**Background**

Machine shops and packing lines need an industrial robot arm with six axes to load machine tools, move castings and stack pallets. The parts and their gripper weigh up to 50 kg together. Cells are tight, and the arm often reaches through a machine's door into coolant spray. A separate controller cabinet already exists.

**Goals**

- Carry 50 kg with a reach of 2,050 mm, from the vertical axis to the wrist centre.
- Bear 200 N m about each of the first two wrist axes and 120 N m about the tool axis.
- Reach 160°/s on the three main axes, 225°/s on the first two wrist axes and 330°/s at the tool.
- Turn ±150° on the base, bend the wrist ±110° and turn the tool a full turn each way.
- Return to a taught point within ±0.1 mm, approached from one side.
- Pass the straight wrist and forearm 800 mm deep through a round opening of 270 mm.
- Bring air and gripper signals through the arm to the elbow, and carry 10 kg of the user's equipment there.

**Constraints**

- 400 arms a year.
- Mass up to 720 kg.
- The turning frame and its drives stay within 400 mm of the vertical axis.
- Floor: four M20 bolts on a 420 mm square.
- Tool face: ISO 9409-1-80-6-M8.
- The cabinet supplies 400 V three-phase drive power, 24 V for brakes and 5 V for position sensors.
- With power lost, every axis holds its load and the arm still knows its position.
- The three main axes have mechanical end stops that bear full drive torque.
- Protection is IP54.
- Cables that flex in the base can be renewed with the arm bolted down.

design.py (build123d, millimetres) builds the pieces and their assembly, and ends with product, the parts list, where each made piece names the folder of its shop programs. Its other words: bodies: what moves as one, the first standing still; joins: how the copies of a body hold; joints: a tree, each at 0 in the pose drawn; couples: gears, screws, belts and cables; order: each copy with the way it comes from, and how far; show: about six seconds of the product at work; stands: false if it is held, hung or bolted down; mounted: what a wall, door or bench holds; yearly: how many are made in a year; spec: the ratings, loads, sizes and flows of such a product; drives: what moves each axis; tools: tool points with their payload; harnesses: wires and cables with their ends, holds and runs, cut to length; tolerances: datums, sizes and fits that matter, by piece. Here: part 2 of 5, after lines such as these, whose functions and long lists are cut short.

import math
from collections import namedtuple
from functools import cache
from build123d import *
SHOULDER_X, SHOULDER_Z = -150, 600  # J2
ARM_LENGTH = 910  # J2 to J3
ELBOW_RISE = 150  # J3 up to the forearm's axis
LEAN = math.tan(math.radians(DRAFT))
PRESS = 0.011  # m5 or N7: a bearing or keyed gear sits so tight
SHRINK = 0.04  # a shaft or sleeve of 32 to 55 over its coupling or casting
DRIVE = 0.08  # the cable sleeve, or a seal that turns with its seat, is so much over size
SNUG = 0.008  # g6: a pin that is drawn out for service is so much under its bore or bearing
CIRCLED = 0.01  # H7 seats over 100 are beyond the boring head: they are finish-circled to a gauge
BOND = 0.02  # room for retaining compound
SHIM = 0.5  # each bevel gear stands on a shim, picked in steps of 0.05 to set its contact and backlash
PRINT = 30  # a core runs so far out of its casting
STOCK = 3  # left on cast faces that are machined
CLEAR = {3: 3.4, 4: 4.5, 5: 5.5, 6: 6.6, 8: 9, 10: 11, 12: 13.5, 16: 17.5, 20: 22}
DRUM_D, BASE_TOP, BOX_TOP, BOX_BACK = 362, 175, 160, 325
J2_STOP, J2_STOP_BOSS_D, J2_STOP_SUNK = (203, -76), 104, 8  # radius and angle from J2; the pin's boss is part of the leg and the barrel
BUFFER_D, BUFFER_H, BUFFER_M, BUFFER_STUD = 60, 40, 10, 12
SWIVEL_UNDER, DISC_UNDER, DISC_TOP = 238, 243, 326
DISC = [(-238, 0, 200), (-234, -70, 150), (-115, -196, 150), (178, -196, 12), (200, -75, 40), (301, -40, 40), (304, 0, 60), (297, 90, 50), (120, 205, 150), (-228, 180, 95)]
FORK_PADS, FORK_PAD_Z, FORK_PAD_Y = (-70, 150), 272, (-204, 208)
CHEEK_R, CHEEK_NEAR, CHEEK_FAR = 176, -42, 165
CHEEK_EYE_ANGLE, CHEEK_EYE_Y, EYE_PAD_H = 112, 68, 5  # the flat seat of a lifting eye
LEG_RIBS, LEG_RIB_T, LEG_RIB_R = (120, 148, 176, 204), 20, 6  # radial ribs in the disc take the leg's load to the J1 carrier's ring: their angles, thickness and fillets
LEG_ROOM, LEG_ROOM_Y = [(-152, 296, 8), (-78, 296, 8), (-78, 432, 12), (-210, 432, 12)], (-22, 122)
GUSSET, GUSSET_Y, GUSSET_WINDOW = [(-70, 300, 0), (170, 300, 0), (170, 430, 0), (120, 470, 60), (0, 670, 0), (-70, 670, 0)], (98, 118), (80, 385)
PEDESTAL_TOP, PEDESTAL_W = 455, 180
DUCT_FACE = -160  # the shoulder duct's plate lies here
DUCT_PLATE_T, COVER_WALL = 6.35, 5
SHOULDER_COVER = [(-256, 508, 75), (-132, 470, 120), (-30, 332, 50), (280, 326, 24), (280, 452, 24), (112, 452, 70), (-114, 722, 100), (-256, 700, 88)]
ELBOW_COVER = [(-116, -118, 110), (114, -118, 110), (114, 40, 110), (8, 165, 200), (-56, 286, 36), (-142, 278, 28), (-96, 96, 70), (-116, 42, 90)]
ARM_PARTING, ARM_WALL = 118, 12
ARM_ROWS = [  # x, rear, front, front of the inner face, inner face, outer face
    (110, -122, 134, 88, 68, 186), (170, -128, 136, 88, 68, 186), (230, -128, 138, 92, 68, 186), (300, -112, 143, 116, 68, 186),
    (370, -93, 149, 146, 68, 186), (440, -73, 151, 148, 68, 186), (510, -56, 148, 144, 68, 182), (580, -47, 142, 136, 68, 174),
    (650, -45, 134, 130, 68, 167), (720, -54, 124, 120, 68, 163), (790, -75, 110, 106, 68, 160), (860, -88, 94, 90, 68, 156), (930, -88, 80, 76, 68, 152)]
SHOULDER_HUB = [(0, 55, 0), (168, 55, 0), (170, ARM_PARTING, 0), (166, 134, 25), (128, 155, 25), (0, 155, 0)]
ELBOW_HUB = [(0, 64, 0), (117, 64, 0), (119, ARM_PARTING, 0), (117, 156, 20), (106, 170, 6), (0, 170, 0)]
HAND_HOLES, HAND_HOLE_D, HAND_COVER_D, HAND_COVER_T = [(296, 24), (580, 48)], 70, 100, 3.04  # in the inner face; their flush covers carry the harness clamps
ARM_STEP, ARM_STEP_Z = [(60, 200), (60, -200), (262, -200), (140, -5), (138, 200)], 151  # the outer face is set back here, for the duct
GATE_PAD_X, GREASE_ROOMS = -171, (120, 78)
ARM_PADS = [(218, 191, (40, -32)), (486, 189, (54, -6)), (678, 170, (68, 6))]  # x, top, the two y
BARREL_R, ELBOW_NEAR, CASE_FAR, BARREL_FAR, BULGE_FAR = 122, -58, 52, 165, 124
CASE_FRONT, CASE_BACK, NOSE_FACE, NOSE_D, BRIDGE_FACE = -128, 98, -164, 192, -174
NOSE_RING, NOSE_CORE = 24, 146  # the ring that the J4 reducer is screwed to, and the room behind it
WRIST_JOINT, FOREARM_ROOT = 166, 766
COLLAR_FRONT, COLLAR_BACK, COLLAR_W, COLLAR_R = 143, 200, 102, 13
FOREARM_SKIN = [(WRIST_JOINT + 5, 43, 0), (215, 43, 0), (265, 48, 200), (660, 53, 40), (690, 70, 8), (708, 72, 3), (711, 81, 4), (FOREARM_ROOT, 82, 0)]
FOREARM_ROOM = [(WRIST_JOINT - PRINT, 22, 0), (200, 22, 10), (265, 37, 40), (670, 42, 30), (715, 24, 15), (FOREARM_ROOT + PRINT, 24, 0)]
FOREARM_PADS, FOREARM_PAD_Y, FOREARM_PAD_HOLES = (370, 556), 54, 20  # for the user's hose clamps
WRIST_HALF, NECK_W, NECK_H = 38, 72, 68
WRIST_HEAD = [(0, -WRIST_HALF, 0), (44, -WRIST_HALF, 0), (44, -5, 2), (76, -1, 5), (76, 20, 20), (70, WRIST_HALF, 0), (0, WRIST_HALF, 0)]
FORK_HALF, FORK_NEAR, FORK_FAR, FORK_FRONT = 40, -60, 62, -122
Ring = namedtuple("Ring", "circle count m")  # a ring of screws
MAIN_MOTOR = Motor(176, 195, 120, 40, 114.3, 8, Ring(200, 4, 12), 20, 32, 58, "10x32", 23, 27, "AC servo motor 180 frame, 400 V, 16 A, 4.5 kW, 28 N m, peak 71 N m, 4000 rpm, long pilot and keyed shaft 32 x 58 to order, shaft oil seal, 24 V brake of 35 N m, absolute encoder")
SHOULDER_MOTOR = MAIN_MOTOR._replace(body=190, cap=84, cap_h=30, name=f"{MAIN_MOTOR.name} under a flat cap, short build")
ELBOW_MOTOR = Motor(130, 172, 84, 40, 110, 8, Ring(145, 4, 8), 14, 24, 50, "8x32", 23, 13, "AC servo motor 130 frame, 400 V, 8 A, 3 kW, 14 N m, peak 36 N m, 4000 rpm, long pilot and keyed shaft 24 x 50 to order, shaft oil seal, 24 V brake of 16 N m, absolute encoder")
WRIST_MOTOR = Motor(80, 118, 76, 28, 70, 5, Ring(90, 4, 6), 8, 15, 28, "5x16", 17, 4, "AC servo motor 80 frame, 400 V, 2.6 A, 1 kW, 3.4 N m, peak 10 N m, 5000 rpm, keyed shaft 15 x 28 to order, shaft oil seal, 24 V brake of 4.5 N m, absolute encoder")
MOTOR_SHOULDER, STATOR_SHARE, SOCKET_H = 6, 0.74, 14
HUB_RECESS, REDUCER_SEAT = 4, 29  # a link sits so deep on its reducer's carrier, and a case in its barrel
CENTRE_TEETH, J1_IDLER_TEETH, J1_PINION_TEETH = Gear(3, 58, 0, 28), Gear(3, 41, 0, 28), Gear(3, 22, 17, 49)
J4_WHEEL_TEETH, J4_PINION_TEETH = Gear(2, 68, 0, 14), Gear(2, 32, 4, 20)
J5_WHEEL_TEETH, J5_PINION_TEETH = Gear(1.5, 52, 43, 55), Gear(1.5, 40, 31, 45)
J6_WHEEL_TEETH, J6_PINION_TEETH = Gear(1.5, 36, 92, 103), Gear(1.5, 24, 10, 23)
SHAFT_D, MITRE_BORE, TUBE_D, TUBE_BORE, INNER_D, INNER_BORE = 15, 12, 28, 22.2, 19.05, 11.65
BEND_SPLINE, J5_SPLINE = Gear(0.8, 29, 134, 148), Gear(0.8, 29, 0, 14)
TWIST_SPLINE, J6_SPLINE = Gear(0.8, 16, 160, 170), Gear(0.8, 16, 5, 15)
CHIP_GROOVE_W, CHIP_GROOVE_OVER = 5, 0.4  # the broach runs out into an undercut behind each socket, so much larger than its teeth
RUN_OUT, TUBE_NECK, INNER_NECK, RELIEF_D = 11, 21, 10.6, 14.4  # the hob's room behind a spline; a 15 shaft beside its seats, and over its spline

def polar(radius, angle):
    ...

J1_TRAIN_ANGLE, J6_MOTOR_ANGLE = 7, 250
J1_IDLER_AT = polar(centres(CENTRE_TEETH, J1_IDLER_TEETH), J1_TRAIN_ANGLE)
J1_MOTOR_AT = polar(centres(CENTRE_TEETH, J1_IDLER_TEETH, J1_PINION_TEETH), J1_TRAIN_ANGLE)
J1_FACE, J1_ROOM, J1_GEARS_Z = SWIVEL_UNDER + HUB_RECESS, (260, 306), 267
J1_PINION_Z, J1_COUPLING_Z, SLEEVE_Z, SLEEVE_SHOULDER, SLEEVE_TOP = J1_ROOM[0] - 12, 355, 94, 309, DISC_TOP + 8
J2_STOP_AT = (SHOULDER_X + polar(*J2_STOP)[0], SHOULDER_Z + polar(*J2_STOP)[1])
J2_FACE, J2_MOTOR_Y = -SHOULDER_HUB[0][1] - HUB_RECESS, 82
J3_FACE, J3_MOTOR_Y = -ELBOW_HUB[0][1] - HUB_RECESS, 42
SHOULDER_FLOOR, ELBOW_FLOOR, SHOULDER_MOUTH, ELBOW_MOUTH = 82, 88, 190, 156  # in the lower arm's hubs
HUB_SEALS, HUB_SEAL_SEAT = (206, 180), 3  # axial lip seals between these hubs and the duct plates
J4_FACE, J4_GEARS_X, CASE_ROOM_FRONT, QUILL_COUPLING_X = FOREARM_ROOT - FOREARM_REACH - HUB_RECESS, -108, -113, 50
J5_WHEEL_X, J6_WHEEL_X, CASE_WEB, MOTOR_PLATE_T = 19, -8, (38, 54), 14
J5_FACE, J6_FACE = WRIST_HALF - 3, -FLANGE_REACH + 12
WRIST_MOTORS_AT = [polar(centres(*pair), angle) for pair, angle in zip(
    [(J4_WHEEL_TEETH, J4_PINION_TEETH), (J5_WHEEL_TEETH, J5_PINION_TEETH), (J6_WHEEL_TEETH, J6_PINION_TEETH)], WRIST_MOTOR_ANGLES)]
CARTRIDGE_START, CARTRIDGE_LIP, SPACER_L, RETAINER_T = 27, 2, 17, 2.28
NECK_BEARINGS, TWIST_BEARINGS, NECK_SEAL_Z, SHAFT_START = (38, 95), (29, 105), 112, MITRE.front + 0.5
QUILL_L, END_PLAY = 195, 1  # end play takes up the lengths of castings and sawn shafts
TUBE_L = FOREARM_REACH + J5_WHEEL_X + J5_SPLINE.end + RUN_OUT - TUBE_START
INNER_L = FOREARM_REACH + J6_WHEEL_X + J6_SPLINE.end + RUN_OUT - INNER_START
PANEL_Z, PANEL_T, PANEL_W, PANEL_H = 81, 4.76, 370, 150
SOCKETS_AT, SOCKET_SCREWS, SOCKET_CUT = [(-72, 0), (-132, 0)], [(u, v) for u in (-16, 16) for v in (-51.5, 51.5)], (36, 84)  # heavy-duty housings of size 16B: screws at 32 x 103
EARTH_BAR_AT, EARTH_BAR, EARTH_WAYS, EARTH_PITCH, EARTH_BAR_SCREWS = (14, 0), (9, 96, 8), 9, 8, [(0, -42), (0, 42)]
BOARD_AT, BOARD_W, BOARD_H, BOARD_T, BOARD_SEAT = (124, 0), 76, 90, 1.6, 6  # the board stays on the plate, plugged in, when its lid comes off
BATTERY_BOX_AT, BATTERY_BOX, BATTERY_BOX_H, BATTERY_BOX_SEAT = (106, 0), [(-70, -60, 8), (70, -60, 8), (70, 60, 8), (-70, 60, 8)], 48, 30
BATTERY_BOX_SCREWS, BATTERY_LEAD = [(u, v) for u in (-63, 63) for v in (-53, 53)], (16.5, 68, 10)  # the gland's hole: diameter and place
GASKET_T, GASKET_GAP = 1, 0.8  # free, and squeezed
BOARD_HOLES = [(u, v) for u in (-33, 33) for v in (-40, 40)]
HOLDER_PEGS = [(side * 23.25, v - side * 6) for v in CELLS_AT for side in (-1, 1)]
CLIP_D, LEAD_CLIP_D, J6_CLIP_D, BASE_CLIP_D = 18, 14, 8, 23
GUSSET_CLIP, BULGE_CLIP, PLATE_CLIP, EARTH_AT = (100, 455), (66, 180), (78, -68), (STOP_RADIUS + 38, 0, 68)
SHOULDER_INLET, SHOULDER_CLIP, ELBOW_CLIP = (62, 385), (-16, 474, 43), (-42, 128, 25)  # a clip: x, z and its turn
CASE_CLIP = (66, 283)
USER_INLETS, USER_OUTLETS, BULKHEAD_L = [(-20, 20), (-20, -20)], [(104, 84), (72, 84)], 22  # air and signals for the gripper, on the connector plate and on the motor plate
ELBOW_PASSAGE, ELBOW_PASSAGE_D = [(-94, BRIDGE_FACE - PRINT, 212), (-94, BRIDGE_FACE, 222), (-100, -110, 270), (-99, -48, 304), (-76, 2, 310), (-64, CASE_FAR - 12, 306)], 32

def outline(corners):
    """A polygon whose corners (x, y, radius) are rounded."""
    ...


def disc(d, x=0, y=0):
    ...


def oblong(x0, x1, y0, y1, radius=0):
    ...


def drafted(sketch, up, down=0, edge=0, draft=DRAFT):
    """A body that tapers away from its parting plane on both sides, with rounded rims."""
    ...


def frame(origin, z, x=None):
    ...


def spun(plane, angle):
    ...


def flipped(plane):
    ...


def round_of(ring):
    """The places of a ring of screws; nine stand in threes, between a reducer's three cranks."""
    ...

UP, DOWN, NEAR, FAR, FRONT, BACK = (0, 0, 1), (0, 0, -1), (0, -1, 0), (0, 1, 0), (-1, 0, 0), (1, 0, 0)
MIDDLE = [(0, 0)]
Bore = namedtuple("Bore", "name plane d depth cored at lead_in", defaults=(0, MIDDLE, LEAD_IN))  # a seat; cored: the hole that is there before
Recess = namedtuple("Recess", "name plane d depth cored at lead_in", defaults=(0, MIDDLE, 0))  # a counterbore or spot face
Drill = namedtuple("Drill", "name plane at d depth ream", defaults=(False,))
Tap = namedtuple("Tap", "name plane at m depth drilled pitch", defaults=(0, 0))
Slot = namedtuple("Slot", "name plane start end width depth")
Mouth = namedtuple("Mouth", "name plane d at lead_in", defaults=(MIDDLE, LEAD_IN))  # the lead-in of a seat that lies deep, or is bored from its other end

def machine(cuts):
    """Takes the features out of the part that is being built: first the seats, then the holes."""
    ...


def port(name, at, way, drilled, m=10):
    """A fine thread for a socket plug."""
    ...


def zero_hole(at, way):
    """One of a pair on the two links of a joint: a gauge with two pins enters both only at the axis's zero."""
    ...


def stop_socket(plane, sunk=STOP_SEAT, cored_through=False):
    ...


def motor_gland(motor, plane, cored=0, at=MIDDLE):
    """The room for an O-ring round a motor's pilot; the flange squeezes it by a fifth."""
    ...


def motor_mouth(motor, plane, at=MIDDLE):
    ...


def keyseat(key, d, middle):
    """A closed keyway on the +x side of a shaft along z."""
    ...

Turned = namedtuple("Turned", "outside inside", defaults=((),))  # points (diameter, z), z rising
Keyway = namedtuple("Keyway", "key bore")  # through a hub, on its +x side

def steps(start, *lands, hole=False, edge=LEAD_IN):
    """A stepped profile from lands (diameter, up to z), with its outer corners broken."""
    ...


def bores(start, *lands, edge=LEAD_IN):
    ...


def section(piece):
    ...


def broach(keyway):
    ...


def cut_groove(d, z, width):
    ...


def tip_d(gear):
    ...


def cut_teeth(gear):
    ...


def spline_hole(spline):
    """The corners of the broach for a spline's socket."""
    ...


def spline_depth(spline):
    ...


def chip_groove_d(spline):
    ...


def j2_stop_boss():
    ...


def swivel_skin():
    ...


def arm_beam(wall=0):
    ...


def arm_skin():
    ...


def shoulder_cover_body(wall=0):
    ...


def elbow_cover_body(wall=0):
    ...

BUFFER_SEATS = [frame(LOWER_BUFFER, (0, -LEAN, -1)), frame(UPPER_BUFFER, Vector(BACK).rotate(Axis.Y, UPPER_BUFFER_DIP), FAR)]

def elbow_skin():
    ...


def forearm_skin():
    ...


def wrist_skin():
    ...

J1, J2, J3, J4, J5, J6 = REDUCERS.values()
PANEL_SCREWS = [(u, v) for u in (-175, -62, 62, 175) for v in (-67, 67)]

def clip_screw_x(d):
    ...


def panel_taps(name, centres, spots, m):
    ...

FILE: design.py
PANEL_TAPS = [panel_taps("socket screws", SOCKETS_AT, SOCKET_SCREWS, 4), panel_taps("battery box screws", [BATTERY_BOX_AT], BATTERY_BOX_SCREWS, 4),
              panel_taps("earth bar screws", [EARTH_BAR_AT], EARTH_BAR_SCREWS, 4), panel_taps("board screws", [BOARD_AT], BOARD_HOLES, 3)]


def connector_plate_flat():
    with BuildSketch() as flat:
        RectangleRounded(PANEL_W, PANEL_H, 6)
        with Locations(*SOCKETS_AT):
            RectangleRounded(*SOCKET_CUT, 3, mode=Mode.SUBTRACT)
        with Locations(*PANEL_SCREWS):
            Circle(CLEAR[6] / 2, mode=Mode.SUBTRACT)
        add(disc(*BATTERY_LEAD), mode=Mode.SUBTRACT)
        with Locations(*USER_INLETS):
            Circle(16.5 / 2, mode=Mode.SUBTRACT)
    return flat.sketch


def make_connector_plate():
    with BuildPart() as plate:
        extrude(connector_plate_flat(), PANEL_T)
        machine(PANEL_TAPS)
    return plate.part


Gasket = namedtuple("Gasket", "outside window screws")
BATTERY_GASKET = Gasket(BATTERY_BOX, [(-58, -49, 4), (58, -49, 4), (58, 49, 4), (-58, 49, 4)], BATTERY_BOX_SCREWS)
BATTERY_BOX_CUTS = [
    Drill("screw holes", flipped(Plane.XY), BATTERY_BOX_SCREWS, CLEAR[4], BATTERY_BOX_SEAT + 1),
    Recess("screw heads", Plane.XY.offset(BATTERY_BOX_H), 8, BATTERY_BOX_H - BATTERY_BOX_SEAT, at=BATTERY_BOX_SCREWS)]


def gasket_flat(gasket):
    with BuildSketch() as flat:
        add(outline(gasket.outside))
        add(outline(gasket.window), mode=Mode.SUBTRACT)
        with Locations(*gasket.screws):
            Circle(CLEAR[4] / 2, mode=Mode.SUBTRACT)
    return flat.sketch


def make_battery_gasket():
    with BuildPart() as gasket:
        extrude(gasket_flat(BATTERY_GASKET), GASKET_T)
    return gasket.part


def battery_box_body():
    return drafted(outline(BATTERY_BOX), BATTERY_BOX_H, edge=5)


def battery_box_room():
    return drafted(outline(BATTERY_GASKET.window), BATTERY_BOX_H - COVER_WALL, edge=2.5)


def make_battery_box():
    with BuildPart() as box:
        add(battery_box_body())
        add(battery_box_room(), mode=Mode.SUBTRACT)
        machine(BATTERY_BOX_CUTS)
    return box.part


def make_battery_board():
    with BuildPart() as board:
        with BuildSketch():
            Rectangle(BOARD_W, BOARD_H)
            with Locations(*BOARD_HOLES):
                Circle(1.6, mode=Mode.SUBTRACT)
            with Locations(*HOLDER_PEGS):
                Circle(1.3, mode=Mode.SUBTRACT)
        extrude(amount=BOARD_T)
    return board.part


# ---------------------------------------------------------------- swivel frame and the J1 train
def on_shoulder(y, way):
    return frame((SHOULDER_X, y, SHOULDER_Z), way)


def on_cheek(angle, y):
    """A point on the shoulder's barrel, and the way out there."""
    u, v = polar(1, angle)
    return (SHOULDER_X + u * CHEEK_R, y, SHOULDER_Z + v * CHEEK_R), (u, 0, v)


J2_RIM_Y = J2_FACE + J2.rim_at + J2.rim_t
J2_WALL_Y = J2_FACE + J2.length + 3
DUCT_SCREWS, DUCT_DOWELS = [(166, 352), (166, 426), (266, 374), (266, 404)], [(168, 389), (264, 389)]
INSPECTION_ANGLE, DISC_THREADS = 201, [(-125, -85), (0, -150), (100, -114), (50, 142)]
DISC_FACE, LEG_THREADS = frame((0, 0, DISC_TOP), (0, -LEAN, 1)), [(-128, -58), (-106, -58), (-84, -58), (-58, -68)]  # for the user's brackets; screws blank them
IDLER_PIN_SEAT, IDLER_PIN_SCREWS = spun(frame((*J1_IDLER_AT, SWIVEL_UNDER), DOWN), -J1_TRAIN_ANGLE), [(0, -25), (0, 25)]
J2_STOP_SEAT, GEAR_MOUTH = frame((J2_STOP_AT[0], CHEEK_NEAR - 1, J2_STOP_AT[1]), NEAR), 188
SWIVEL_CUTS = [
    Bore("J1 carrier seat", frame((0, 0, SWIVEL_UNDER), DOWN), J1.hub + CIRCLED, HUB_RECESS, GEAR_MOUTH),
    Tap("J1 carrier screws", spun(frame((0, 0, J1_FACE), DOWN), -J1_TRAIN_ANGLE), round_of(J1.hub_screws), 16, 27),
    Recess("sleeve shoulder", frame((0, 0, J1_ROOM[1]), DOWN), 76, SLEEVE_SHOULDER - J1_ROOM[1], 62),
    Bore("sleeve seat", frame((0, 0, SLEEVE_SHOULDER), DOWN), 68, DISC_TOP - SLEEVE_SHOULDER + 1, 62),
    Recess("idler pin head", IDLER_PIN_SEAT, 40.5, 3),
    Bore("idler pin seat", IDLER_PIN_SEAT.offset(-3), 32, J1_ROOM[0] - SWIVEL_UNDER - 2, lead_in=1),
    Recess("idler spacer seat", frame((*J1_IDLER_AT, J1_ROOM[1]), DOWN), 31, 1),
    Bore("idler pin tip seat", frame((*J1_IDLER_AT, J1_ROOM[1] + 1), DOWN), 25, 12, lead_in=0),  # the pin's cone leads in
    Tap("idler pin screws", IDLER_PIN_SEAT, IDLER_PIN_SCREWS, 6, 11),
    motor_gland(MAIN_MOTOR, frame((*J1_MOTOR_AT, PEDESTAL_TOP), UP), 108),
    Bore("J1 motor pilot", frame((*J1_MOTOR_AT, PEDESTAL_TOP), UP), MAIN_MOTOR.pilot + CIRCLED, MAIN_MOTOR.pilot_h + 2, 108, lead_in=0),
    motor_mouth(MAIN_MOTOR, frame((*J1_MOTOR_AT, PEDESTAL_TOP), UP)),
    Tap("J1 motor screws", frame((*J1_MOTOR_AT, PEDESTAL_TOP), UP), round_of(MAIN_MOTOR.screws), 12, 25),
    Bore("pinion bearing seat", frame((*J1_MOTOR_AT, J1_ROOM[0]), UP), 42, 12, lead_in=0),
    Bore("pinion bearing lead-in", frame((*J1_MOTOR_AT, J1_ROOM[0]), UP), 42.5, 1.5, lead_in=0),
    Recess("pinion bearing relief", frame((*J1_MOTOR_AT, J1_PINION_Z), UP), 35, 1),
    Recess("J2 rim room", on_shoulder(CHEEK_NEAR, NEAR), J2.rim + 4, J2_RIM_Y - CHEEK_NEAR, J2.body - 2 * STOCK),
    Bore("J2 reducer seat", on_shoulder(J2_RIM_Y, NEAR), J2.body + CIRCLED, REDUCER_SEAT, J2.body - 2 * STOCK),
    Bore("J2 motor pilot", on_shoulder(J2_WALL_Y, NEAR), SHOULDER_MOTOR.pilot + CIRCLED, J2_MOTOR_Y - J2_WALL_Y + STOCK + 1, 108),
    Tap("J2 case screws", on_shoulder(J2_RIM_Y, NEAR), round_of(J2.rim_screws), 10, 21),
    Recess("J2 motor seat", on_shoulder(J2_MOTOR_Y + STOCK, FAR), 244, STOCK, 108),
    motor_gland(SHOULDER_MOTOR, on_shoulder(J2_MOTOR_Y, FAR), 108),
    motor_mouth(SHOULDER_MOTOR, on_shoulder(J2_MOTOR_Y, FAR)),
    Tap("J2 motor screws", on_shoulder(J2_MOTOR_Y, FAR), round_of(SHOULDER_MOTOR.screws), 12, 18, 21),
    port("J2 grease inlet", (SHOULDER_X, J2_MOTOR_Y, SHOULDER_Z - 104), FAR, 29),
    port("J2 grease outlet", (SHOULDER_X, J2_MOTOR_Y, SHOULDER_Z + 104), FAR, 29),
    Tap("duct screws", Plane.XZ.offset(-DUCT_FACE), DUCT_SCREWS, 8, 17),
    Drill("duct dowels", Plane.XZ.offset(-DUCT_FACE), DUCT_DOWELS, 6, 12, True),
    *stop_socket(J2_STOP_SEAT, J2_STOP_SUNK)]
SWIVEL_LAST_JIG = [zero_hole((0, 197, 276), FAR), zero_hole((SHOULDER_X - CHEEK_R, -28, SHOULDER_Z), FRONT)]
SWIVEL_JIG = [
    Tap("clip screw", frame((GUSSET_CLIP[0] + clip_screw_x(LEAD_CLIP_D), GUSSET_Y[0], GUSSET_CLIP[1]), NEAR), MIDDLE, 6, 10),
    Tap("equipment threads", Plane.XY.offset(DISC_TOP), DISC_THREADS, 8, 20),
    Tap("bracket threads", DISC_FACE, LEG_THREADS, 8, 10),
    Tap("lifting eye", frame(*on_cheek(CHEEK_EYE_ANGLE, CHEEK_EYE_Y)).offset(EYE_PAD_H), MIDDLE, 16, 32),
    *[port("fork bracket thread", (x, y, FORK_PAD_Z), way, 24, 16) for y, way in zip(FORK_PAD_Y, (NEAR, FAR)) for x in FORK_PADS],
    port("J1 gear grease inlet", (112, -25, DISC_TOP), UP, 23),
    port("J1 grease outlet", (J1_MOTOR_AT[0] + PEDESTAL_W / 2 + 2, J1_MOTOR_AT[1], 400), BACK, 42),
    port("J2 inspection hole", *on_cheek(INSPECTION_ANGLE, -28), 28, 16)]


def swivel_gear_room():
    with BuildPart() as room:
        way_in = Rot(0, 0, J1_TRAIN_ANGLE) * oblong(20, 140, -66, 66)  # the idler slides along the floor into its pocket
        extrude(Plane.XY.offset(J1_ROOM[0]) * (disc(GEAR_MOUTH + 4) + way_in + disc(137, *J1_IDLER_AT) + disc(84, *J1_MOTOR_AT)), J1_ROOM[1] - J1_ROOM[0])
        extrude(Plane.XY.offset(J1_ROOM[0]) * disc(GEAR_MOUTH), J1_ROOM[0] - SWIVEL_UNDER + PRINT, dir=DOWN)
        extrude(Plane.XY.offset(J1_ROOM[1]) * disc(62), DISC_TOP + PRINT - J1_ROOM[1])
        well = outline([(0, J1_ROOM[1]), (40, J1_ROOM[1]), (40, 326), (72, 340, 10), (72, 412, 10), (54, 426), (54, PEDESTAL_TOP + PRINT), (0, PEDESTAL_TOP + PRINT)])
        revolve(Pos(*J1_MOTOR_AT) * (Plane.XZ * well), Axis((*J1_MOTOR_AT, 0), UP))
    return room.part


def swivel_hollow():
    """Lightens the disc and the leg; it opens downward, round the J1 carrier."""
    solid = disc(J1.hub + 20) + disc(176, *J1_IDLER_AT) + oblong(-260, -178, -40, 40, 15) + oblong(150, 400, -300, 300)
    solid += [Rot(0, 0, angle) * oblong(0, 300, -LEG_RIB_T / 2, LEG_RIB_T / 2) for angle in LEG_RIBS]
    bays = (offset(outline(DISC), -11) & oblong(-222, 200, -172, 178)) - solid
    bays = offset(offset(bays, -LEG_RIB_R), LEG_RIB_R)
    with BuildPart() as room:
        extrude(Plane.XY.offset(J1_ROOM[0]) * bays, 50, dir=UP)
        fillet(room.edges().group_by(Axis.Z)[-1], LEG_RIB_R - 1)
        extrude(Plane.XY.offset(J1_ROOM[0]) * (bays & disc(DRUM_D - 28)), J1_ROOM[0] - SWIVEL_UNDER + PRINT, dir=DOWN)
        extrude(Plane.XZ.offset(-LEG_ROOM_Y[0]) * outline(LEG_ROOM), LEG_ROOM_Y[0] - LEG_ROOM_Y[1])
        extrude(disc(GEAR_MOUTH + 28), J1_ROOM[1] + 12, mode=Mode.SUBTRACT)  # the gear room's wall
        add(j2_stop_boss(), mode=Mode.SUBTRACT)
    return room.part


def joint_room(reducer, near, rim_y, wall_y, motor_y, pilot, pocket, far):
    """The core through a joint's barrel, along y: reducer on one side of a wall, motor on the other."""
    rim, body, throat, seat = reducer.rim / 2 + 2 - STOCK, reducer.body / 2 - STOCK, pilot / 2, rim_y + REDUCER_SEAT - 3
    with BuildPart() as room:
        revolve(outline([(0, near - PRINT), (rim, near - PRINT), (rim, rim_y - STOCK), (body, rim_y - STOCK), (body, seat), (body + 5, seat + 3), (body + 5, wall_y, 2.5), (throat, wall_y),
                         (throat, motor_y + STOCK), (pocket / 2, motor_y + STOCK, 8), (pocket / 2, far + PRINT), (0, far + PRINT)]), Axis.Y)
    return room.part


def swivel_cheek_room():
    return Pos(SHOULDER_X, 0, SHOULDER_Z) * joint_room(J2, CHEEK_NEAR, J2_RIM_Y, J2_WALL_Y, J2_MOTOR_Y, 108, 280, CHEEK_FAR)


def make_swivel_frame():
    with BuildPart() as swivel:
        add(swivel_skin())
        add([swivel_gear_room(), swivel_hollow(), swivel_cheek_room()], mode=Mode.SUBTRACT)
        machine(SWIVEL_CUTS + SWIVEL_JIG + SWIVEL_LAST_JIG)
    return swivel.part


SLEEVE_BORE = 56
CABLE_SLEEVE = Turned(steps(0, (70, SLEEVE_SHOULDER - SLEEVE_Z), (68 + DRIVE, SLEEVE_TOP - SLEEVE_Z), edge=1), bores(0, (SLEEVE_BORE, SLEEVE_TOP - SLEEVE_Z), edge=3))
CENTRE_SCREWS, J4_WHEEL_SCREWS, GEAR_RECESS = Ring(108, 6, 6), Ring(46, 6, 5), 3
CENTRE_GEAR = Turned(steps(0, (tip_d(CENTRE_TEETH), 28)), bores(0, (J1.bore, GEAR_RECESS), (78, 28)))

CENTRE_GEAR_CUTS = [Drill("screw holes", Plane.XY.offset(28), round_of(CENTRE_SCREWS), CLEAR[6], 26)]
J1_IDLER = Turned(steps(0, (tip_d(J1_IDLER_TEETH), 28)), bores(0, (47 - PRESS, 24), (42, 28)))
IDLER_PIN_L, IDLER_PIN_GROOVE = J1_ROOM[1] + 12 - SWIVEL_UNDER, (28.8, 8, 2.7)  # for its O-ring: diameter, z, width
J1_IDLER_PIN = Turned(steps(0, (40, 3), (32 - SNUG, J1_GEARS_Z - SWIVEL_UNDER), (25 - SNUG, IDLER_PIN_L - 4.5))[:-1] + [(13, IDLER_PIN_L)])
J1_IDLER_PIN_CUTS = [Tap("pulling thread", flipped(Plane.XY), MIDDLE, 10, 16)]
IDLER_SPACER_L = J1_ROOM[1] + 0.8 - J1_GEARS_Z - 24
IDLER_SPACER = Turned(steps(0, (30.5, 1), (41, 3), (30.5, IDLER_SPACER_L), edge=0.3), bores(0, (25.2, IDLER_SPACER_L)))
J1_PINION = Turned(steps(0, (20 + PRESS, 12), (26, J1_PINION_TEETH.start), (tip_d(J1_PINION_TEETH), J1_PINION_TEETH.end), (38, J1_COUPLING_Z - J1_PINION_Z), (32 + SHRINK, 147)))
J1_PINION_KEY_Z = 127
J1_PINION_CUTS = [keyseat("10x32", 32, J1_PINION_KEY_Z)]
J1_COUPLING_L = PEDESTAL_TOP - MOTOR_SHOULDER - END_PLAY - J1_COUPLING_Z
J1_COUPLING, J1_COUPLING_KEYWAY = Turned(steps(0, (52, J1_COUPLING_L)), bores(0, (32, J1_COUPLING_L))), Keyway("10x32", 32)


def make_cable_sleeve():
    with BuildPart() as sleeve:
        revolve(section(CABLE_SLEEVE), Axis.Z)
    return sleeve.part


def make_centre_gear():
    with BuildPart() as gear:
        revolve(section(CENTRE_GEAR), Axis.Z)
        cut_teeth(CENTRE_TEETH)
        machine(CENTRE_GEAR_CUTS)
    return gear.part


def make_j1_idler():
    with BuildPart() as gear:
        revolve(section(J1_IDLER), Axis.Z)
        cut_teeth(J1_IDLER_TEETH)
    return gear.part


def make_j1_idler_pin():
    with BuildPart() as pin:
        revolve(section(J1_IDLER_PIN), Axis.Z)
        cut_groove(*IDLER_PIN_GROOVE)
        machine(J1_IDLER_PIN_CUTS)
    return pin.part


def make_idler_spacer():
    with BuildPart() as spacer:
        revolve(section(IDLER_SPACER), Axis.Z)
    return spacer.part


def make_j1_pinion():
    with BuildPart() as pinion:
        revolve(section(J1_PINION), Axis.Z)
        cut_teeth(J1_PINION_TEETH)
        machine(J1_PINION_CUTS)
    return pinion.part


def make_j1_coupling():
    with BuildPart() as coupling:
        revolve(section(J1_COUPLING), Axis.Z)
        broach(J1_COUPLING_KEYWAY)
    return coupling.part


# ---------------------------------------------------------------- lower arm
ARM_PLUG_ANGLE, ARM_EARTH_AT, ARM_EARTH_BOSS_D, ARM_EARTH_BOSS = 117, (-20, -30), 18, Plane.XY.offset(SHOULDER_FLOOR + STOCK)
HAND_HOLE_SEATS, HAND_COVER_SCREWS = [frame((x, y, ARM_ROWS[0][4]), DOWN) for x, y in HAND_HOLES], Ring(85, 4, 5)
ARM_CUTS = [
    *[Recess("clamp cover seat", seat, HAND_COVER_D + 1, HAND_COVER_T, HAND_HOLE_D) for seat in HAND_HOLE_SEATS],
    Bore("J2 carrier seat", frame((0, 0, SHOULDER_HUB[0][1]), DOWN), J2.hub + CIRCLED, HUB_RECESS, GREASE_ROOMS[0] - 4),
    Bore("J3 carrier seat", frame((ARM_LENGTH, 0, ELBOW_HUB[0][1]), DOWN), J3.hub + CIRCLED, HUB_RECESS, GREASE_ROOMS[1] - 4),
    Recess("shoulder seal seat", frame((0, 0, SHOULDER_HUB[-1][1]), UP), HUB_SEALS[0], HUB_SEAL_SEAT, SHOULDER_MOUTH),
    Recess("elbow seal seat", frame((ARM_LENGTH, 0, ELBOW_HUB[-1][1]), UP), HUB_SEALS[1], HUB_SEAL_SEAT, ELBOW_MOUTH),
    Recess("earth seat", ARM_EARTH_BOSS, ARM_EARTH_BOSS_D + 4, STOCK, at=[ARM_EARTH_AT]),
    Recess("J2 screw seat", frame((0, 0, SHOULDER_FLOOR + STOCK), UP), 182, STOCK, GREASE_ROOMS[0]),
    Recess("J3 screw seat", frame((ARM_LENGTH, 0, ELBOW_FLOOR + STOCK), UP), 130, STOCK, GREASE_ROOMS[1])]
ARM_ZEROS = [zero_hole((0, 169, 72), FAR), zero_hole((ARM_LENGTH, -118, 78), NEAR)]
ARM_JIG = [
    Drill("J2 carrier screws", frame((0, 0, SHOULDER_HUB[0][1]), DOWN), round_of(J2.hub_screws), CLEAR[12], 32),
    Drill("J3 carrier screws", frame((ARM_LENGTH, 0, ELBOW_HUB[0][1]), DOWN), round_of(J3.hub_screws), CLEAR[10], 29),
    Tap("earth screw", ARM_EARTH_BOSS, [ARM_EARTH_AT], 6, 13 + STOCK),
    *[Tap("clamp cover screws", seat, round_of(HAND_COVER_SCREWS), 5, ARM_WALL + 3) for seat in HAND_HOLE_SEATS],
    *[Tap("equipment pads", Plane.XY.offset(top), [(x, y) for y in pair], 8, 20) for x, top, pair in ARM_PADS],
    *[port("grease outlet", (x, 0, floor - 1), UP, 22) for x, floor in ((0, SHOULDER_FLOOR), (ARM_LENGTH, ELBOW_FLOOR))],
    port("hub drain", (*polar(170, ARM_PLUG_ANGLE), ARM_PARTING), (*polar(1, ARM_PLUG_ANGLE), 0), 30, 16)]


@cache
def arm_room():
    with BuildPart() as room:
        add(arm_beam(ARM_WALL))
        extrude(Pos(ARM_WALL + 16, 0, ARM_STEP_Z - ARM_WALL) * outline([(x - 40 * (x < 100), y) for x, y in ARM_STEP]), 60, mode=Mode.SUBTRACT)
        extrude(disc(J3.hub, ARM_LENGTH), ELBOW_FLOOR + STOCK, mode=Mode.SUBTRACT)
        for dish, (x, floor, wide, roof, mouth, top) in zip(GREASE_ROOMS, ((0, SHOULDER_FLOOR, 146, 137, SHOULDER_MOUTH, SHOULDER_HUB[-1][1]), (ARM_LENGTH, ELBOW_FLOOR, 102, 146, ELBOW_MOUTH, ELBOW_HUB[-1][1]))):
            hub = outline([(0, floor - 1), (dish / 2, floor - 1, 3), (dish / 2 + 4, floor + STOCK, 3), (wide, floor + STOCK, 12), (wide, roof, 12), (mouth / 2, roof, 8), (mouth / 2, top + PRINT), (0, top + PRINT)])
            revolve(Pos(x, 0) * (Plane.XZ * hub), Axis((x, 0, 0), UP))
        extrude(ARM_EARTH_BOSS * disc(ARM_EARTH_BOSS_D, *ARM_EARTH_AT), -2 * STOCK, mode=Mode.SUBTRACT)
        for seat in HAND_HOLE_SEATS:
            extrude(seat * disc(HAND_HOLE_D), PRINT, both=True)
    return room.part


def make_lower_arm():
    with BuildPart() as arm:
        add(arm_skin())
        add(arm_room(), mode=Mode.SUBTRACT)
        machine(ARM_CUTS + ARM_JIG + ARM_ZEROS)
    return arm.part


def clamp_cover_flat():
    with BuildSketch() as flat:
        Circle(HAND_COVER_D / 2)
        Circle(CLEAR[6] / 2, mode=Mode.SUBTRACT)
        with Locations(*round_of(HAND_COVER_SCREWS)):
            Circle(CLEAR[5] / 2, mode=Mode.SUBTRACT)
    return flat.sketch


def make_clamp_cover():
    with BuildPart() as cover:
        extrude(clamp_cover_flat(), HAND_COVER_T)
    return cover.part


# ---------------------------------------------------------------- the ducts that carry the harness to J2 and from J3
def clip_on_plate(clip):
    return Pos(*clip[:2], DUCT_PLATE_T) * Rot(0, 0, clip[2])


# Two dowels centre each plate on its joint, so that the hub seal's lip runs on an unbroken land, 4 or more from every hole.
DUCT_DOWEL_HOLE = 6.2  # its play takes up the error in the dowels' spacing
Duct = namedtuple("Duct", "corners body mouth inlet mounts dowels screws seat clip")
MOUTH_SCREWS = [(SHOULDER_X + u, SHOULDER_Z + v) for u, v in (polar(91, angle) for angle in (38, 106, 162, 212))]
SHOULDER_DUCT = Duct(SHOULDER_COVER, shoulder_cover_body, (ELBOW_MOUTH, SHOULDER_X, SHOULDER_Z), (50, *SHOULDER_INLET), DUCT_SCREWS, DUCT_DOWELS,
                     [*MOUTH_SCREWS, (-92, 444), (6, 348), (70, 476), (262, 344), (262, 434)], 24, SHOULDER_CLIP)
ELBOW_DUCT = Duct(ELBOW_COVER, elbow_cover_body, (ELBOW_MOUTH, 0, 0), (38, ELBOW_PASSAGE[1][0], ELBOW_PASSAGE[1][2] - 1), [(-97, 158), (-105, 190), (-112, 265), (-89, 266)], [(-84, 180), (-114, 247)],
                  [(-99, 8), (-60, -82), (54, -82), (96, -4), (26, 117), (-82, 86), (-44, 229)], 59, ELBOW_CLIP)


def duct_plate_flat(duct):
    with BuildSketch() as flat:
        add(outline(duct.corners))
        add([disc(*duct.mouth), disc(*duct.inlet)], mode=Mode.SUBTRACT)
        with Locations(*duct.mounts):
            Circle(CLEAR[8] / 2, mode=Mode.SUBTRACT)
    return flat.sketch


def duct_plate_cuts(duct):
    clip, face = (clip_on_plate(duct.clip) * Pos(clip_screw_x(CLIP_D), 0)).position, Plane.XY.offset(DUCT_PLATE_T)
    return [Tap("cover and clip screws", face, [*duct.screws, (clip.X, clip.Y)], 6, DUCT_PLATE_T + 2), Drill("dowels", face, duct.dowels, DUCT_DOWEL_HOLE, DUCT_PLATE_T + 2)]


def duct_cover_room(duct):
    rim = outline(duct.corners).wire()
    with BuildPart() as room:
        add(duct.body(COVER_WALL))
        with BuildSketch():
            for centre in map(Vector, duct.screws):
                wall = rim.closest_points(centre)[0]
                SlotCenterPoint((centre + wall) / 2, wall, 19)
        extrude(amount=120, taper=-1, mode=Mode.SUBTRACT)
    return room.part.solids().sort_by(SortBy.VOLUME)[-1]


def duct_cover_cuts(duct):
    top = round(duct.body().bounding_box().max.Z) + 1
    return [Recess("screw heads", Plane.XY.offset(top), 11.5, top - duct.seat, at=duct.screws), Drill("screw holes", flipped(Plane.XY), [(x, -y) for x, y in duct.screws], CLEAR[6], duct.seat + 1)]


def make_shoulder_plate():
    with BuildPart() as plate:
        extrude(duct_plate_flat(SHOULDER_DUCT), DUCT_PLATE_T)
        machine(duct_plate_cuts(SHOULDER_DUCT))
    return plate.part


def make_elbow_plate():
    with BuildPart() as plate:
        extrude(duct_plate_flat(ELBOW_DUCT), DUCT_PLATE_T)
        machine(duct_plate_cuts(ELBOW_DUCT))
    return plate.part


def make_shoulder_cover():
    with BuildPart() as cover:
        add(shoulder_cover_body())
        add(duct_cover_room(SHOULDER_DUCT), mode=Mode.SUBTRACT)
        machine(duct_cover_cuts(SHOULDER_DUCT))
    return cover.part


def make_elbow_cover():
    with BuildPart() as cover:
        add(elbow_cover_body())
        add(duct_cover_room(ELBOW_DUCT), mode=Mode.SUBTRACT)
        machine(duct_cover_cuts(ELBOW_DUCT))
    return cover.part


# ---------------------------------------------------------------- elbow housing and its gears
J3_PORTS, WEB_HOLE = 79, 46
J3_RIM_Y = J3_FACE + J3.rim_at + J3.rim_t
J3_WALL_Y = J3_FACE + J3.length + 3
CASE_REAR = frame((CASE_BACK, 0, ELBOW_RISE), BACK)
NOSE = frame((NOSE_FACE, 0, ELBOW_RISE), FRONT)
MOTOR_PLATE = [(-56, -90, 8), (120, -90, 10), (120, 100, 10), (50, 100, 10), (50, 158, 8), (-56, 158, 8)]
PLATE_SCREWS, PLATE_DOWELS = [(-42, 149), (36, 149), (-45, 46), (42, 50), (106, 50), (106, -52), (42, -52)], [(-47, 28), (74, -52)]
ELBOW_CUTS = [
    Recess("J3 rim room", frame((0, ELBOW_NEAR, 0), NEAR), J3.rim + 4, J3_RIM_Y - ELBOW_NEAR, J3.body - 2 * STOCK),
    Bore("J3 reducer seat", frame((0, J3_RIM_Y, 0), NEAR), J3.body + CIRCLED, REDUCER_SEAT, J3.body - 2 * STOCK),
    Bore("J3 motor pilot", frame((0, J3_WALL_Y, 0), NEAR), ELBOW_MOTOR.pilot + CIRCLED, J3_MOTOR_Y - J3_WALL_Y + STOCK + 1, 104),
    Tap("J3 case screws", frame((0, J3_RIM_Y, 0), NEAR), round_of(J3.rim_screws), 8, 18),
    Tap("duct screws", Plane.XZ.offset(-BRIDGE_FACE), ELBOW_DUCT.mounts, 8, 16),
    Drill("duct dowels", Plane.XZ.offset(-BRIDGE_FACE), ELBOW_DUCT.dowels, 6, 12, True),
    Recess("J3 motor seat", frame((0, J3_MOTOR_Y + STOCK, 0), FAR), 174, STOCK, 104),
    motor_gland(ELBOW_MOTOR, frame((0, J3_MOTOR_Y, 0), FAR), 104),
    motor_mouth(ELBOW_MOTOR, frame((0, J3_MOTOR_Y, 0), FAR)),
    Tap("J3 motor screws", frame((0, J3_MOTOR_Y, 0), FAR), round_of(ELBOW_MOTOR.screws), 8, 13, 15),
    port("J3 grease inlet", (0, J3_MOTOR_Y, -J3_PORTS), FAR, 22),
    port("J3 grease outlet", (0, J3_MOTOR_Y, J3_PORTS), FAR, 22),
    Bore("J4 reducer seat", NOSE, J4.body + CIRCLED, NOSE_RING, NOSE_CORE),
    Tap("J4 case screws", NOSE, round_of(J4.rim_screws), 6, 17),
    Bore("J5 wheel bearing seat", CASE_REAR.offset(CASE_WEB[1] - CASE_BACK), 55, 10, WEB_HOLE),
    Bore("quill bearing seat", CASE_REAR.offset(CASE_ROOM_FRONT - CASE_BACK), 28, 7, at=WRIST_MOTORS_AT[:1], lead_in=0),
    Bore("quill bearing lead-in", CASE_REAR.offset(CASE_ROOM_FRONT - CASE_BACK), 28.5, 1, at=WRIST_MOTORS_AT[:1], lead_in=0),
    Recess("quill bearing relief", CASE_REAR.offset(CASE_ROOM_FRONT - CASE_BACK - 7), 24, 1, at=WRIST_MOTORS_AT[:1]),
    Tap("motor plate screws", CASE_REAR, PLATE_SCREWS, 6, 13),
    Drill("dowels", CASE_REAR, PLATE_DOWELS, 6, 12, True)]
BRIDGE_THREADS = [frame((CASE_FRONT + 1 + 146 * LEAN, -146, z), (-1, -LEAN, 0)) for z in (166, 192, 218)]
ELBOW_JIG = [
    *[Tap("bridge equipment thread", seat, MIDDLE, 8, 10) for seat in BRIDGE_THREADS],
    *[Tap("buffer stud", seat, MIDDLE, BUFFER_M, BUFFER_STUD + 2.5) for seat in BUFFER_SEATS],
    zero_hole((BARREL_R, -42, 0), BACK), zero_hole((NOSE_FACE + 8, NOSE_D / 2, ELBOW_RISE), FAR),
    Tap("lead clip screw", frame((BULGE_CLIP[0] - clip_screw_x(LEAD_CLIP_D), BULGE_FAR, BULGE_CLIP[1]), FAR), MIDDLE, 6, 10),
    port("gear case grease inlet", (-30, CASE_FAR, 170), FAR, 17),
    port("gear case grease outlet", (30, CASE_FAR, 250), FAR, 17),
    Tap("clip screw", frame((CASE_CLIP[0], CASE_FAR, CASE_CLIP[1] + clip_screw_x(CLIP_D)), FAR), MIDDLE, 6, 10),
    Tap("equipment threads", Plane.XY.offset(332), [(-104, 25), (0, -35)], 8, 14)]


@cache
def elbow_gear_room():
    j4, j5, j6 = WRIST_MOTORS_AT
    with BuildPart() as room:
        extrude(Plane.XZ.offset(11 - CASE_FAR) * oblong(CASE_ROOM_FRONT, CASE_BACK - 22, 100, ELBOW_RISE + j4[1] + 37), CASE_FAR - ELBOW_NEAR - 22)
        fillet(room.edges().filter_by(Axis.X).group_by(Axis.Z)[-1], 30)
        extrude(CASE_REAR.offset(CASE_WEB[0] - CASE_BACK) * (oblong(-60, 60, -60, 40) - disc(WEB_HOLE)), CASE_WEB[1] - CASE_WEB[0], mode=Mode.SUBTRACT)
        for spot, d, start in (((0, 0), 90, 54), (j4, 72, 54), (j5, 70, 52), (j6, 46, 72)):
            extrude(CASE_REAR.offset(PRINT) * disc(d, *spot), start - CASE_BACK - PRINT)
        extrude(Plane.XZ * disc(J3.rim + 18), 200, both=True, mode=Mode.SUBTRACT)
        extrude(NOSE.offset(PRINT) * disc(NOSE_CORE), NOSE_FACE - PRINT + 90)
    return room.part


def elbow_joint_room():
    return joint_room(J3, ELBOW_NEAR, J3_RIM_Y, J3_WALL_Y, J3_MOTOR_Y, 104, 200, BARREL_FAR)


def elbow_passage():
    with BuildPart() as passage:
        with BuildLine() as path:
            Spline(ELBOW_PASSAGE, tangents=[(0, 1, 0.2), FAR])
            Line(ELBOW_PASSAGE[-1], Vector(ELBOW_PASSAGE[-1]) + (0, 12 + PRINT, 0))
        sweep(Plane(path.line @ 0, z_dir=path.line % 0) * disc(ELBOW_PASSAGE_D), path.line)
    return passage.part


def make_elbow_housing():
    with BuildPart() as housing:
        add(elbow_skin())
        for room in (elbow_gear_room(), elbow_joint_room(), elbow_passage()):
            add(room, mode=Mode.SUBTRACT)
        machine(ELBOW_CUTS + ELBOW_JIG)
    return housing.part


MOTOR_FACE, PILOT_SEAT = Plane.XY.offset(MOTOR_PLATE_T), WRIST_MOTOR.pilot_h + 0.3  # the J6 motor's seat lies back to back with the shaft bearing's
MOTOR_PLATE_CUTS = [
    Bore("motor pilots", MOTOR_FACE, WRIST_MOTOR.pilot, PILOT_SEAT, at=WRIST_MOTORS_AT, lead_in=0),
    motor_gland(WRIST_MOTOR, MOTOR_FACE, WRIST_MOTOR.pilot - 1, WRIST_MOTORS_AT),
    motor_mouth(WRIST_MOTOR, MOTOR_FACE, WRIST_MOTORS_AT),
    *[Recess("pinion way", MOTOR_FACE.offset(-PILOT_SEAT), d, MOTOR_PLATE_T - PILOT_SEAT + 0.5, at=[spot]) for spot, d in zip(WRIST_MOTORS_AT, (42, 65, 42))],
    Tap("clip screw", MOTOR_FACE, [(PLATE_CLIP[0], PLATE_CLIP[1] - clip_screw_x(J6_CLIP_D))], 6, 9.5, 11.1),
    Tap("motor screws", MOTOR_FACE, [(x + u, y + v) for x, y in WRIST_MOTORS_AT for u, v in round_of(WRIST_MOTOR.screws)], 6, 9.5, 11.1),
    Drill("screw holes", MOTOR_FACE, PLATE_SCREWS, CLEAR[6], MOTOR_PLATE_T + 1),
    Recess("bulkhead holes", MOTOR_FACE, 16.5, MOTOR_PLATE_T + 0.5, at=USER_OUTLETS),
    Drill("dowels", MOTOR_FACE, PLATE_DOWELS, 6.02, MOTOR_PLATE_T + 2, True),  # a sliding fit on the dowels
    Bore("shaft bearing seat", flipped(Plane.XY), 28, 7.2),  # the two wheels and their three bearings lie between this floor and the case's web
    Recess("shaft bearing relief", flipped(Plane.XY.offset(7.2)), 23, 0.5)]


# The guard stands beside the wrist motors, on the motor plate's near edge; its eye takes a tie for the user's hoses.
GUARD, GUARD_EYE = [(CASE_BACK + 1, 152, 2), (236, 152, 6), (236, 290, 6), (CASE_BACK + 1, 290, 2)], (16, 201, 271)
GUARD_SEAT, GUARD_SCREWS = Plane.XZ.offset(-MOTOR_PLATE[0][0]), [(CASE_BACK + MOTOR_PLATE_T / 2, z) for z in (162, 234, 266)]
MOTOR_PLATE_JIG = [Tap("guard screws", Plane(CASE_REAR.location.inverse() * GUARD_SEAT.location), GUARD_SCREWS, 5, 11.5)]


def motor_guard_flat():
    with BuildSketch() as flat:
        add(outline(GUARD))
        add(disc(*GUARD_EYE), mode=Mode.SUBTRACT)
        with Locations(*GUARD_SCREWS):
            Circle(CLEAR[5] / 2, mode=Mode.SUBTRACT)
    return flat.sketch


def make_motor_guard():
    with BuildPart() as guard:
        extrude(motor_guard_flat(), RETAINER_T)
    return guard.part


def make_motor_plate():
    with BuildPart() as plate:
        extrude(outline(MOTOR_PLATE), MOTOR_PLATE_T)
        machine(MOTOR_PLATE_CUTS + MOTOR_PLATE_JIG)
    return plate.part


SHAFT_KEYWAY, MITRE_KEYWAY, HUB_D = Keyway("5x16", SHAFT_D), Keyway("4x12", MITRE_BORE), 23
J4_WHEEL = Turned(steps(0, (tip_d(J4_WHEEL_TEETH), 14)), bores(0, (J4.bore, GEAR_RECESS), (32, 14)))
J4_WHEEL_CUTS = [Drill("screw holes", Plane.XY.offset(14), round_of(J4_WHEEL_SCREWS), CLEAR[5], 12)]
J4_PINION = Turned(steps(0, (HUB_D, J4_PINION_TEETH.start), (tip_d(J4_PINION_TEETH), J4_PINION_TEETH.end)), bores(0, (SHAFT_D, J4_PINION_TEETH.end)))
QUILL_COUPLING_L = CASE_BACK + MOTOR_PLATE_T - MOTOR_SHOULDER - END_PLAY - QUILL_COUPLING_X
QUILL_COUPLING = Turned(steps(0, (28, QUILL_COUPLING_L)), bores(0, (SHAFT_D, QUILL_COUPLING_L)))
J5_BEARING_Z = J5_WHEEL_TEETH.end - 7
J5_WHEEL = Turned(steps(0, (tip_d(J5_SPLINE), J5_SPLINE.end + RUN_OUT), (35 + PRESS, CASE_WEB[1] - J5_WHEEL_X), (41, J5_WHEEL_TEETH.start), (tip_d(J5_WHEEL_TEETH), J5_WHEEL_TEETH.end)),
                  [(17, 0), (16, 0.5), (16, J5_BEARING_Z - 6), (24, J5_BEARING_Z - 6)] + bores(0, (24, J5_BEARING_Z), (28 + BOND, J5_WHEEL_TEETH.end))[2:])
J5_WHEEL_NECK, J6_WHEEL_NECK = (TUBE_NECK, J5_SPLINE.end, RUN_OUT), (INNER_NECK, J6_SPLINE.end, RUN_OUT)
J5_PINION = Turned(steps(0, (28, J5_PINION_TEETH.start), (tip_d(J5_PINION_TEETH), J5_PINION_TEETH.end)), bores(0, (SHAFT_D, J5_PINION_TEETH.end)))
J6_HUB = (J5_WHEEL_X + J5_WHEEL_TEETH.end - J6_WHEEL_X, CASE_BACK - J6_WHEEL_X)
J6_WHEEL = Turned([(7, 0), (INNER_NECK, J6_SPLINE.start), *steps(J6_SPLINE.start, (RELIEF_D, J6_HUB[0] - 15), (SHAFT_D + PRESS, J6_HUB[0]),
                   (20.5, J6_WHEEL_TEETH.start), (tip_d(J6_WHEEL_TEETH), J6_WHEEL_TEETH.end), (20.5, J6_HUB[1]), (SHAFT_D + PRESS, J6_HUB[1] + 7))])
J6_PINION = Turned(steps(0, (26, J6_PINION_TEETH.start), (tip_d(J6_PINION_TEETH), J6_PINION_TEETH.end)), bores(0, (SHAFT_D, J6_PINION_TEETH.end)))
QUILL_X, QUILL_D = CASE_ROOM_FRONT - 7, 19.05
QUILL_BLANK = Turned(steps(0, (SHAFT_D + PRESS, 7 + J4_PINION_TEETH.end), (QUILL_D, QUILL_COUPLING_X - QUILL_X), (SHAFT_D + PRESS, QUILL_L)))
TUBE_BLANK = Turned(steps(0, (TUBE_D, TUBE_L), edge=0.3), bores(0, (TUBE_BORE, TUBE_L)))  # a fitting cone, plugged into its spline, leads it through the seal
INNER_BLANK = Turned([(INNER_D, 0), (INNER_D, INNER_L)], bores(0, (INNER_BORE, INNER_L)))
QUILL_KEYS = (17, QUILL_L - 12)
QUILL_CUTS = [keyseat("5x16", SHAFT_D, z) for z in QUILL_KEYS]


def keyed_gear(blank, teeth):
    with BuildPart() as gear:
        revolve(section(blank), Axis.Z)
        cut_teeth(teeth)
        broach(SHAFT_KEYWAY)
    return gear.part


def splined_wheel(blank, teeth, spline, neck):
    with BuildPart() as wheel:
        revolve(section(blank), Axis.Z)
        cut_groove(*neck)
        cut_teeth(teeth)
        cut_teeth(spline)
    return wheel.part


def drive_shaft(blank, length, spline):
    with BuildPart() as shaft:
        revolve(section(blank), Axis.Z)
        for z in (spline_depth(spline), length - spline_depth(spline) - CHIP_GROOVE_W):
            extrude(Plane.XY.offset(z) * disc(chip_groove_d(spline)), CHIP_GROOVE_W, mode=Mode.SUBTRACT)
        for z in (0, length - spline_depth(spline)):
            extrude(Plane.XY.offset(z) * outline(spline_hole(spline)), spline_depth(spline), mode=Mode.SUBTRACT)
    return shaft.part


def make_j4_wheel():
    with BuildPart() as wheel:
        revolve(section(J4_WHEEL), Axis.Z)
        cut_teeth(J4_WHEEL_TEETH)
        machine(J4_WHEEL_CUTS)
    return wheel.part


def make_j4_pinion():
    return keyed_gear(J4_PINION, J4_PINION_TEETH)


def make_j5_wheel():
    return splined_wheel(J5_WHEEL, J5_WHEEL_TEETH, J5_SPLINE, J5_WHEEL_NECK)


def make_j5_pinion():
    return keyed_gear(J5_PINION, J5_PINION_TEETH)


def make_j6_wheel():
    return splined_wheel(J6_WHEEL, J6_WHEEL_TEETH, J6_SPLINE, J6_WHEEL_NECK)


def make_j6_pinion():
    return keyed_gear(J6_PINION, J6_PINION_TEETH)


def make_quill_coupling():
    with BuildPart() as coupling:
        revolve(section(QUILL_COUPLING), Axis.Z)
        broach(SHAFT_KEYWAY)
    return coupling.part


def make_quill_shaft():
    with BuildPart() as shaft:
        revolve(section(QUILL_BLANK), Axis.Z)
        machine(QUILL_CUTS)
    return shaft.part


def make_tube_shaft():
    return drive_shaft(TUBE_BLANK, TUBE_L, BEND_SPLINE)


def make_inner_shaft():
    return drive_shaft(INNER_BLANK, INNER_L, TWIST_SPLINE)


# ---------------------------------------------------------------- forearm and wrist
# The wrist's four screws go in from the forearm's side, on hardened washers, and are tightened to 28 kN. They lean outward, so that a straight
# driver or a torque wrench clears the forearm
COLLAR_SCREWS, COLLAR_SEAT, COLLAR_SPLAY, COLLAR_WASHER_T = Ring(112, 4, 10), COLLAR_BACK - 9, 8, 2
COLLAR_SEATS = [Plane(Rot(45 + 90 * k, 0, 0) * Pos(COLLAR_SEAT, COLLAR_SCREWS.circle / 2) * Rot(0, 0, COLLAR_SPLAY) * Plane.YZ.location) for k in range(COLLAR_SCREWS.count)]
COLLAR_GRIP, COLLAR_DOWEL, SLEEVE_SPIGOT = COLLAR_SEAT - WRIST_JOINT, [(40, 0)], 6
FOREARM_CUTS = [
    Bore("J4 carrier seat", frame((FOREARM_ROOT, 0, 0), BACK), J4.hub + CIRCLED, HUB_RECESS, 48),
    Tap("J4 carrier screws", frame((FOREARM_ROOT - HUB_RECESS, 0, 0), BACK), round_of(J4.hub_screws), 8, 25),
    Bore("centring sleeve seat", frame((WRIST_JOINT, 0, 0), FRONT), 55, SLEEVE_SPIGOT, 44),
    Bore("tube seal seat", frame((FOREARM_ROOT - HUB_RECESS, 0, 0), BACK), 52, 7, 48),
    Drill("dowel", frame((WRIST_JOINT, 0, 0), FRONT), COLLAR_DOWEL, 6, 12, True)]
FOREARM_JIG = [Tap("pad threads", frame((0, 0, 0), way).offset(FOREARM_PAD_Y), [(x + side * FOREARM_PAD_HOLES / 2, 0) for x in FOREARM_PADS for side in (-1, 1)], 5, 7.5)
               for way in (NEAR, FAR)]
FOREARM_JIG += [*[Drill("wrist screw", seat, MIDDLE, CLEAR[10], COLLAR_GRIP + 2) for seat in COLLAR_SEATS], zero_hole((FOREARM_ROOT - 14, FOREARM_SKIN[-1][1], 0), FAR)]
COLLAR_STEPS = [Slot("screw seat", frame(seat.origin, seat.x_dir, seat.z_dir).offset(11), (10, -24), (10, 24), 20, 22) for seat in COLLAR_SEATS]  # across the collar's corners


def forearm_room():
    with BuildPart() as room:
        revolve(outline([(FOREARM_ROOM[0][0], 0, 0), *FOREARM_ROOM, (FOREARM_ROOM[-1][0], 0, 0)]), Axis.X)
    return room.part


def make_forearm():
    with BuildPart() as forearm:
        add(forearm_skin())
        add(forearm_room(), mode=Mode.SUBTRACT)
        machine(FOREARM_CUTS + COLLAR_STEPS + FOREARM_JIG)
    return forearm.part


TRUNNION_SCREWS, CARTRIDGE_SCREWS = Ring(40, 6, 4), Ring(50, 4, 4)
J5_DOWEL_ANGLES = (120, 240)
J5_DOWELS, WRIST_R, WRIST_INLET_ANGLE = [polar(41, angle) for angle in J5_DOWEL_ANGLES], WRIST_HEAD[3][0], 240
NECK_SHOULDER = frame((NECK_BEARINGS[1] - SHIM, 0, 0), BACK)

WRIST_CUTS = [
    Bore("J5 carrier seat", frame((0, WRIST_HALF, 0), FAR), J5.hub, WRIST_HALF - J5_FACE, 64),
    Recess("bevel room", frame((0, J5_FACE, 0), FAR), 70, J5_FACE + CARTRIDGE_START),
    Tap("J5 carrier screws", frame((0, J5_FACE, 0), FAR), round_of(J5.hub_screws), 6, 16),
    Drill("J5 carrier dowels", frame((0, J5_FACE, 0), FAR), J5_DOWELS, 6, 12, True),
    Bore("trunnion seat", frame((0, -CARTRIDGE_START, 0), FAR), 32, WRIST_HALF - CARTRIDGE_START + STOCK + 2, lead_in=0),
    Tap("trunnion screws", frame((0, -WRIST_HALF, 0), NEAR), round_of(TRUNNION_SCREWS), 4, 13),
    Bore("rear bearing seat", frame((WRIST_JOINT, 0, 0), BACK), 55, WRIST_JOINT - NECK_SHOULDER.origin.X, 46),
    Bore("front bearing seat", NECK_SHOULDER, 52, NECK_SHOULDER.origin.X - 22, 46, lead_in=0),
    Drill("dowel", frame((WRIST_JOINT, 0, 0), BACK), COLLAR_DOWEL, 6, 12, True)]
WRIST_INLET = Vector(BACK).rotate(Axis.Y, -WRIST_INLET_ANGLE)
WRIST_JIG = [Mouth("front bearing seat", NECK_SHOULDER, 52), zero_hole((0, 11, WRIST_R), UP), port("J5 grease inlet", WRIST_INLET * WRIST_R + (0, 10, 0), WRIST_INLET, 43),
             *[Tap("wrist screw", seat.offset(1 - COLLAR_GRIP), MIDDLE, 10, 34, 37) for seat in COLLAR_SEATS]]


def wrist_room():
    with BuildPart() as room:
        extrude(frame((0, STOCK - CARTRIDGE_START, 0), FAR) * disc(64), CARTRIDGE_START + WRIST_HALF + PRINT - STOCK)
        extrude(Plane.YZ * disc(46), WRIST_JOINT + PRINT)
    return room.part


def make_wrist_body():
    with BuildPart() as body:
        add(wrist_skin())
        add(wrist_room(), mode=Mode.SUBTRACT)
        machine(WRIST_CUTS + WRIST_JIG)
    return body.part


CHEEK = Plane.XZ.offset(-FORK_NEAR)
GEAR_COVER_SCREWS, GEAR_COVER_SEAT = [(x, side * z) for x, z in ((29, 31), (-39, 39), (-99, 33)) for side in (-1, 1)], 22
IDLER_FOOT_D, IDLER_FOOT_W, IDLER_FOOT_T, IDLER_FOOT_SCREWS = 60, 19, 5, [(0, -26), (0, 26)]  # the foot lies along the sum of the two tooth forces
